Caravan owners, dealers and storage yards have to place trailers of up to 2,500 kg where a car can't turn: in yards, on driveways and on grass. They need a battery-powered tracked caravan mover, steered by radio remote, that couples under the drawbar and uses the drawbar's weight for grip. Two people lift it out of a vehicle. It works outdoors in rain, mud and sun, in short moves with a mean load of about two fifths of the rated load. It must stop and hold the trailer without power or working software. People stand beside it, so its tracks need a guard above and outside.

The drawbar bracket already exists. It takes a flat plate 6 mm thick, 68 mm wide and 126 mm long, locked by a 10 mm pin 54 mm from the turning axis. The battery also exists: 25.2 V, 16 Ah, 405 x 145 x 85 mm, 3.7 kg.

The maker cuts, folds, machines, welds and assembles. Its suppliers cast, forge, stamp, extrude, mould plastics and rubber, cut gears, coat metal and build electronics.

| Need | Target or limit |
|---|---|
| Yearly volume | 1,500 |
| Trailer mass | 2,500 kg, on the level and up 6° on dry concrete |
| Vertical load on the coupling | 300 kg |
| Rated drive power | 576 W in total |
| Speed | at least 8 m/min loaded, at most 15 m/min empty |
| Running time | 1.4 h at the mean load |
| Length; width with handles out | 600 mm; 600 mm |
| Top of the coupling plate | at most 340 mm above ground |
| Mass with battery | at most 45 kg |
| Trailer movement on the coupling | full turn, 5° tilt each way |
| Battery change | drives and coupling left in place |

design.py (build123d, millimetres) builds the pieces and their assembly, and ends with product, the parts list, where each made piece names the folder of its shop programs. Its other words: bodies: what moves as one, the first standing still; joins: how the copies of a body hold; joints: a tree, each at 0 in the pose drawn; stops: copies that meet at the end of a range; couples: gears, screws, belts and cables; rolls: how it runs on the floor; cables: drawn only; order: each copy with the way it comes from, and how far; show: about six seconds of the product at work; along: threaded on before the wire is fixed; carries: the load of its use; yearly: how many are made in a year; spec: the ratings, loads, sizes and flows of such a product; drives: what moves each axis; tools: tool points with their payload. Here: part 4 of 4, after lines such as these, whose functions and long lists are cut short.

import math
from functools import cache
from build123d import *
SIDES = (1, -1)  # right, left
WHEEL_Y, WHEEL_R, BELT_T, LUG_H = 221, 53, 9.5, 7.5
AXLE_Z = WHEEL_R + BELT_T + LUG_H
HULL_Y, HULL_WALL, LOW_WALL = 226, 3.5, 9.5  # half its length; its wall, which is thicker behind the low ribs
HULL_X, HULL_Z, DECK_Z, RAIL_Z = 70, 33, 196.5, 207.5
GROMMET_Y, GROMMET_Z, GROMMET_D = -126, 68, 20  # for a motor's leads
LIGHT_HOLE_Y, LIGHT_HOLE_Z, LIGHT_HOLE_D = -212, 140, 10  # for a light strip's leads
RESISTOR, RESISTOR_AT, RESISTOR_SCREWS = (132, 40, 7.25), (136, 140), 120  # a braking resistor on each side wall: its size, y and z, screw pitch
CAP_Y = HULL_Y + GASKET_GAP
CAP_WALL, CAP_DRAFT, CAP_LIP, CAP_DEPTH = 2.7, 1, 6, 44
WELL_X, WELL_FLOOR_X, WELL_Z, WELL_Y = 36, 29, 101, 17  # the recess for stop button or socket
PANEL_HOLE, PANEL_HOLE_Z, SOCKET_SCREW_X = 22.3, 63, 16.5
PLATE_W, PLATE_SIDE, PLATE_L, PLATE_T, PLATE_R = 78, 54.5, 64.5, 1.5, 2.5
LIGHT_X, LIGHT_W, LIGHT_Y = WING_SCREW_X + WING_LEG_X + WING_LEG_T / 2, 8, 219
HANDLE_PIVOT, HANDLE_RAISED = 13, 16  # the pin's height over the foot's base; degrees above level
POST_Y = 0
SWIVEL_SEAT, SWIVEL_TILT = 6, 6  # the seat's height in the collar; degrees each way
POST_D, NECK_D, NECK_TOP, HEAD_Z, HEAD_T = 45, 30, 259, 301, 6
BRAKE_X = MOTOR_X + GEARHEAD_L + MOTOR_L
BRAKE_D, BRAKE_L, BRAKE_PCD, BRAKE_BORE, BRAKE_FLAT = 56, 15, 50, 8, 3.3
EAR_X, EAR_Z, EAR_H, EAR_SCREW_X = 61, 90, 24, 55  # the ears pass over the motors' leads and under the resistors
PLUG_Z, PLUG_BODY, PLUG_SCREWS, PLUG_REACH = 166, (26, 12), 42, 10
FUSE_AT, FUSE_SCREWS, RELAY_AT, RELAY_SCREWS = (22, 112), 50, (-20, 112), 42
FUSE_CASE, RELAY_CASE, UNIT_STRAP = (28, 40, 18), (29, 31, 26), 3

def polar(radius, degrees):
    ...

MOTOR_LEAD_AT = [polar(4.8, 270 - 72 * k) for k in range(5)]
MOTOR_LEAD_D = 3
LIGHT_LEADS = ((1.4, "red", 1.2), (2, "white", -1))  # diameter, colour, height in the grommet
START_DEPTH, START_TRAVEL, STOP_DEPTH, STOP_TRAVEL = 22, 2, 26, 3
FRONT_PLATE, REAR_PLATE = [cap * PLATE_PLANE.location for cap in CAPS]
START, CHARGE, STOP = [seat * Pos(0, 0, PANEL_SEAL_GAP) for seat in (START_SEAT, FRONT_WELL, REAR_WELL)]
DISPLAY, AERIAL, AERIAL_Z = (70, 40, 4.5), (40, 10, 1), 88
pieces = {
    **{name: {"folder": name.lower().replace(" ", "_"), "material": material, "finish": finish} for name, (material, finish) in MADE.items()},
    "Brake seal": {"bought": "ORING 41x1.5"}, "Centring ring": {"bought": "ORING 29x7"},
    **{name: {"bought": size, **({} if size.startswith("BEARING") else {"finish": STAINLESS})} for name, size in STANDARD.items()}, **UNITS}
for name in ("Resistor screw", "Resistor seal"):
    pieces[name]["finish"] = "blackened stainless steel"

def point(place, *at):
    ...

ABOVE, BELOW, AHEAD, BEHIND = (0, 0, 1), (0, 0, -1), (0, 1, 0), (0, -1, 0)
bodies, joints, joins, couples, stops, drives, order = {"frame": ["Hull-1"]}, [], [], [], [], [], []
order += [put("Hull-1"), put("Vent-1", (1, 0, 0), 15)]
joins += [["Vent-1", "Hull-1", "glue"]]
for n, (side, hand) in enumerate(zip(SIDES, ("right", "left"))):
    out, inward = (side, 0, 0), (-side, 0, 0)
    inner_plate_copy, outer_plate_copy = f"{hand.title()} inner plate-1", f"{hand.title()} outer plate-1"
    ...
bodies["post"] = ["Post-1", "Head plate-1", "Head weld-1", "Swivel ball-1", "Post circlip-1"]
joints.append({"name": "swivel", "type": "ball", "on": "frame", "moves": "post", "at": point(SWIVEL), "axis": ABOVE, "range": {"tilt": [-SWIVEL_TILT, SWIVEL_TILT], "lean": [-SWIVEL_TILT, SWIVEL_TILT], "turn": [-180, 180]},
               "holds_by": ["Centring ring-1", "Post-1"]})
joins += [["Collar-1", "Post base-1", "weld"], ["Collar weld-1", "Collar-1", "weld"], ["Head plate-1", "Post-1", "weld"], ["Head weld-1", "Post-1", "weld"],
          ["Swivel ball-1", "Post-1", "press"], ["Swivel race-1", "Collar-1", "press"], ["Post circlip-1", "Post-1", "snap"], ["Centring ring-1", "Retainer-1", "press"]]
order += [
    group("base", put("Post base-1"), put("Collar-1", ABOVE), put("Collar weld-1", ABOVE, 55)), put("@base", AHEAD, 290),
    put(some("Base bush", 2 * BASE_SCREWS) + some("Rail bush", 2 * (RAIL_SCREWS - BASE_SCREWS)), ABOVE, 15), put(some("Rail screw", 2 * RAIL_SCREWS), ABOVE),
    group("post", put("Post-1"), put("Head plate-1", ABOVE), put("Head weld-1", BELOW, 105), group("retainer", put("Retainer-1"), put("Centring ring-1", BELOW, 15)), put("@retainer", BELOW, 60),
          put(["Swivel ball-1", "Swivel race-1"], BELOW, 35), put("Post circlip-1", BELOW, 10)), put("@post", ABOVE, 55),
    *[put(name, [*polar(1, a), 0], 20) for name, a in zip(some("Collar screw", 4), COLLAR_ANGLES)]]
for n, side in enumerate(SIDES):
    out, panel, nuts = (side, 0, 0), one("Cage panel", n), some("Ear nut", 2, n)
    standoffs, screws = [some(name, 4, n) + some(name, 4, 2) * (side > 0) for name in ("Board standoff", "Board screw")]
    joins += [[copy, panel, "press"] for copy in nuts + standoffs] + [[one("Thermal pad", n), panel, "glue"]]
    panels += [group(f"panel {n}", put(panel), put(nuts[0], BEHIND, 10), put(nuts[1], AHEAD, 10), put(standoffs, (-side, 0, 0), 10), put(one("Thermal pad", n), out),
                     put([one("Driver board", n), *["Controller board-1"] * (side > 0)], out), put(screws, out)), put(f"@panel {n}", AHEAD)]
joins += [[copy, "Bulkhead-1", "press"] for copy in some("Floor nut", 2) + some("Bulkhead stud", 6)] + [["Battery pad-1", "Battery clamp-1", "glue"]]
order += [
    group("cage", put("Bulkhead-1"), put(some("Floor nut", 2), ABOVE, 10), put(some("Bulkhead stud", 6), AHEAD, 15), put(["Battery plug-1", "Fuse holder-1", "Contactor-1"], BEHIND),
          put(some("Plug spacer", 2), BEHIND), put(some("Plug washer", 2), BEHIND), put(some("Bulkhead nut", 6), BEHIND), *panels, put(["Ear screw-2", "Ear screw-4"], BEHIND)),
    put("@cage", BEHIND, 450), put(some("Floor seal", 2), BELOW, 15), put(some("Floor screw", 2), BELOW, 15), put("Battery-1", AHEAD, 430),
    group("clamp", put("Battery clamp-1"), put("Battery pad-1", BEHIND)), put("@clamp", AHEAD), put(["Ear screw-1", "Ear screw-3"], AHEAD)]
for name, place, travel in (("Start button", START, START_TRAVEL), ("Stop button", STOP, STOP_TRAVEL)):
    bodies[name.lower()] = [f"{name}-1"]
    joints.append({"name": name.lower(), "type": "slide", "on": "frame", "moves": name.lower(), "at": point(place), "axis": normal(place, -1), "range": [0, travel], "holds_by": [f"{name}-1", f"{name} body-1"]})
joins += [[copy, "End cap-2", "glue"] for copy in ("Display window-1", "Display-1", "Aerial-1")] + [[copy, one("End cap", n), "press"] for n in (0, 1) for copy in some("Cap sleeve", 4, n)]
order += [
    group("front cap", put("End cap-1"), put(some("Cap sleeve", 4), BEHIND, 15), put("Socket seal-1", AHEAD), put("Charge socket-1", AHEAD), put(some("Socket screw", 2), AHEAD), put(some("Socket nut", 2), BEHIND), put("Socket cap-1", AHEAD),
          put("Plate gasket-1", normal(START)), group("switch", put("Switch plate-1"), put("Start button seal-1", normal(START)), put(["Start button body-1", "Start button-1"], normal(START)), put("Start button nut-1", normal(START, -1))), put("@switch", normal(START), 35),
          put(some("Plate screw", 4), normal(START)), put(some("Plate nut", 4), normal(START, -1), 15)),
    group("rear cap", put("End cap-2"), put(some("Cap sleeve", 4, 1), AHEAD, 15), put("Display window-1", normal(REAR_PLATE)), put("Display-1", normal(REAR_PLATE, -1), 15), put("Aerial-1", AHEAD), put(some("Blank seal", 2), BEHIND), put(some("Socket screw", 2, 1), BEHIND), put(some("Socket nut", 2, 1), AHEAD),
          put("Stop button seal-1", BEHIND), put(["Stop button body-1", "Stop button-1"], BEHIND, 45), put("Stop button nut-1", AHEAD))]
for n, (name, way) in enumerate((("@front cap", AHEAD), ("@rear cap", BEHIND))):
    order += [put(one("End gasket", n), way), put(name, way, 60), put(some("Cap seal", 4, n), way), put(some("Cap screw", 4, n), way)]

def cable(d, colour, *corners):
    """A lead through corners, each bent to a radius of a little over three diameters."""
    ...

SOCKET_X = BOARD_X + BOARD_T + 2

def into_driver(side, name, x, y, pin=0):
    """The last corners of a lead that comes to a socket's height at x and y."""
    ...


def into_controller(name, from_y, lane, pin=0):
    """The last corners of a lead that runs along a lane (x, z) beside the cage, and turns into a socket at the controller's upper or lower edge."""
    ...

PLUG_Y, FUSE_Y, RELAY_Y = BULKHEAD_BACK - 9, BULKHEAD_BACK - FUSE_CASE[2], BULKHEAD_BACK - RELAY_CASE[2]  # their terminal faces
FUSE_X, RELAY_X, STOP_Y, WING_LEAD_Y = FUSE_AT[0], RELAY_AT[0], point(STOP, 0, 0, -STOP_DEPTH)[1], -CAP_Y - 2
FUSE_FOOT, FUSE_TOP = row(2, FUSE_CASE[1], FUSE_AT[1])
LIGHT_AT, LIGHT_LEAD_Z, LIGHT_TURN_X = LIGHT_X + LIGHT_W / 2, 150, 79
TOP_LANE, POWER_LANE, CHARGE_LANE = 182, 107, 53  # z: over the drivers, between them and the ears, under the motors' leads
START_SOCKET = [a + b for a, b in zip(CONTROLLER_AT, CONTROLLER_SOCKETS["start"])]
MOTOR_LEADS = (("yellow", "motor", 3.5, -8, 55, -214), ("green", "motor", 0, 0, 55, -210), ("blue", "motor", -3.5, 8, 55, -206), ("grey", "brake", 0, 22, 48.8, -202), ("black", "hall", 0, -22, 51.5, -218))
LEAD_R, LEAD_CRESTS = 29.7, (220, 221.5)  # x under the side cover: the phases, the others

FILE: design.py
cables = [
    cable(4, "red", (8, PLUG_Y, 163), (8, -229, 163), (FUSE_X - 8, -229, 124), (FUSE_X - 8, FUSE_Y, 124)),
    cable(4, "red", (FUSE_X - 8, FUSE_Y, 101), (FUSE_X - 8, -236, 101), (RELAY_X + 7, -236, 103), (RELAY_X + 7, RELAY_Y, 103)),
    cable(2, "red", (FUSE_X + 9, -208, FUSE_TOP), (FUSE_X + 9, -208, TOP_LANE - 2), *into_controller("supply", -208, (47, TOP_LANE - 2), -1.25)),
    cable(2, "black", (3, PLUG_Y, 169), (3, -213, 169), *into_controller("supply", -213, (47, TOP_LANE + 1), 1.25)),
    cable(3, "grey", (0, STOP_Y, PANEL_HOLE_Z), (0, -208, PANEL_HOLE_Z), *into_controller("stop", -208, (50, 57))),
    cable(3, "grey", (RELAY_X + 10, -213, RELAY_AT[1] - RELAY_CASE[1] / 2), (RELAY_X + 10, -213, 82), *into_controller("coil", -213, (55, 54))),
    cable(3, "grey", *[point(REAR_PLATE, 22, -24, -PLATE_T - CAP_WALL - DISPLAY[2] - reach) for reach in (0, 11)], *into_controller("display", -222, (53.3, TOP_LANE))),
    cable(3, "grey", *into_driver(1, "link", SOCKET_X, -20)[::-1], *into_controller("right link", 5, (55, 152))),
    cable(3, "grey", *into_driver(-1, "link", SOCKET_X, -24)[::-1], (-50, -24, TOP_LANE), (-50, -217, TOP_LANE), *into_controller("left link", -217, (50, TOP_LANE))),
    cable(3, "grey", point(START, -7, 0, 3 - START_DEPTH), (55, 224, 168), (55, 175, 168), *[(SOCKET_X, START_SOCKET[0] + reach, START_SOCKET[1]) for reach in (20, 0)]),
    cable(1.4, "black", (AERIAL[0] / 2, CAP_WALL + AERIAL[2] / 2 - WELL_Y - CAP_Y, AERIAL_Z), (46.5, -237, 75), (46.5, -40, 75), *into_controller("aerial", 0, (58, 62))),
    cable(3, "red", (-11, CAP_Y, PANEL_HOLE_Z - 2), (-49, CAP_Y, CHARGE_LANE), (-49, -203, CHARGE_LANE), (FUSE_X + 9, -203, CHARGE_LANE), (FUSE_X + 9, -203, FUSE_FOOT)),
    cable(3, "red", (FUSE_X, -210, FUSE_TOP), (FUSE_X, -210, 138), (8, -203, 153), (8, -203, PLUG_Z - PLUG_BODY[1] / 2)),
    cable(3, "black", (-11, CAP_Y + 4, PANEL_HOLE_Z + 2), (-53, CAP_Y + 4, CHARGE_LANE + 3), (-53, -207, CHARGE_LANE + 3), (-42, -207, 80), (-42, -207, 146), (-8, -203, 146), (-8, -203, PLUG_Z - PLUG_BODY[1] / 2)),
    cable(1.5, "#3d93c9", *[point(CHARGE, *at) for at in ((-2.8, 0, 16.5), (-20, -5, 17), (-21, -6, 6), (-12, -5.5, 2))])]  # the socket cap's tether
for side in SIDES:
    # The supply passes under the driver and turns back into its front edge
    relay, plug = RELAY_X + 7 * side, -6 + 3 * side
    for colour, x, pin, first in (("red", 58.5, -3.6, [(relay, RELAY_Y, 120), (relay, -241, 120), (side * 58.5, -241, 134), (side * 58.5, -202, POWER_LANE)]),
                                  ("black", 63.2, 3.6, [(plug, PLUG_Y, 169), (plug, -223, 169), (side * 63.2, -223, 169), (side * 63.2, -223, POWER_LANE)])):
        turn = -10 + side * pin
        cables.append(cable(4, colour, *first, (side * x, -88, POWER_LANE), (side * x, turn, EAR_Z), *into_driver(side, "supply", x, turn, pin)))
    socket_x, front = HULL_X - HULL_WALL - RESISTOR[2] / 2, RESISTOR_AT[0] + RESISTOR[0] / 2
    cables.append(cable(4, "black", *into_driver(side, "resistor", SOCKET_X, -28)[::-1], *[(side * x, y, z) for x, y, z in ((48, -5, 145), (48, front + 14, 152), (socket_x, front + 14, 128), (socket_x, front, 128))]))

    # Each lead leaves the motor beside the brake, turns under the side cover, crosses the track in the conduit, and runs back under the cage's ear
    for (colour, socket, pin, leaves, lane, back), (dy, dz) in zip(MOTOR_LEADS, MOTOR_LEAD_AT):
        crest = LEAD_CRESTS[socket != "motor"]
        y, z = [a + b for a, b in zip((-WHEEL_Y, AXLE_Z), polar(BRAKE_D / 2 if socket == "brake" else LEAD_R, leaves))]
        first = [(side * x, y, z) for x in ((crest,) if socket == "brake" else (BRAKE_X, crest))]
        through = [(side * x, GROMMET_Y + dy, GROMMET_Z + dz) for x in (crest, lane)]
        cables.append(cable(MOTOR_LEAD_D, colour, *first, *through, (side * lane, back, GROMMET_Z + dz), *into_driver(side, socket, lane, back, side * pin)))

    # A light strip's leads turn in the rear cap's wing and enter the hull by their grommet
    for d, colour, dz in LIGHT_LEADS:
        high, low = LIGHT_LEAD_Z + dz, LIGHT_HOLE_Z + dz
        corners = ((LIGHT_AT, -LIGHT_Y, high), (LIGHT_AT, WING_LEAD_Y, high), (LIGHT_TURN_X, WING_LEAD_Y, high), (LIGHT_TURN_X, LIGHT_HOLE_Y, low), (58, LIGHT_HOLE_Y, low))
        cables.append(cable(d, colour, *[(side * x, y, z) for x, y, z in corners], *into_driver(side, "light", 58, -197, 2 * side * dz)))

HANDLE_DOWN = -90 - HANDLE_RAISED
product = {
    "name": "Tracked remote caravan mover, 2500 kg", "yearly": 1500, "pieces": pieces, "bodies": bodies, "joins": joins, "joints": joints, "stops": stops, "couples": couples, "drives": drives,
    "rolls": {"along": AHEAD, "wheels": [["right drive", "Drum-1"], ["left drive", "Drum-2"]]},  # it runs on its belts, which the drums drive from inside
    "tools": [{"on": "Head plate-1", "at": [0, POST_Y, HEAD_Z + HEAD_T], "payload_kg": 300}], "carries": [{"on": ["Head plate-1"], "newtons": 2950}],
    "cables": cables, "order": order,
    "show": [{"move": {"start button": START_TRAVEL, "right handle": HANDLE_DOWN, "left handle": HANDLE_DOWN}, "seconds": 0.7}, {"move": {"start button": 0}, "light": True, "seconds": 0.3},
             {"move": {"roll": 300}, "seconds": 1.7}, {"move": {"swivel.turn": 180, "swivel.tilt": SWIVEL_TILT - 1}, "seconds": 1.1},
             {"move": {"roll": 0, "swivel.turn": 0, "swivel.tilt": 0, "swivel.lean": SWIVEL_TILT - 1}, "seconds": 1.7}, {"move": {"stop button": STOP_TRAVEL, "swivel.lean": 0}, "seconds": 0.5}],
    "spec": {"size": [2 * (WHEEL_Y + AXLE_Z), None, None], "grams": 40000, "volts": 25.2, "watts": 576, "run_hours": 1.4,
             "loads": [{"on": "Head plate-1", "newtons": 4140, "way": [0, -0.7, -0.71]}]}}  # 300 kg on the head, and 2.9 kN of push up a slope
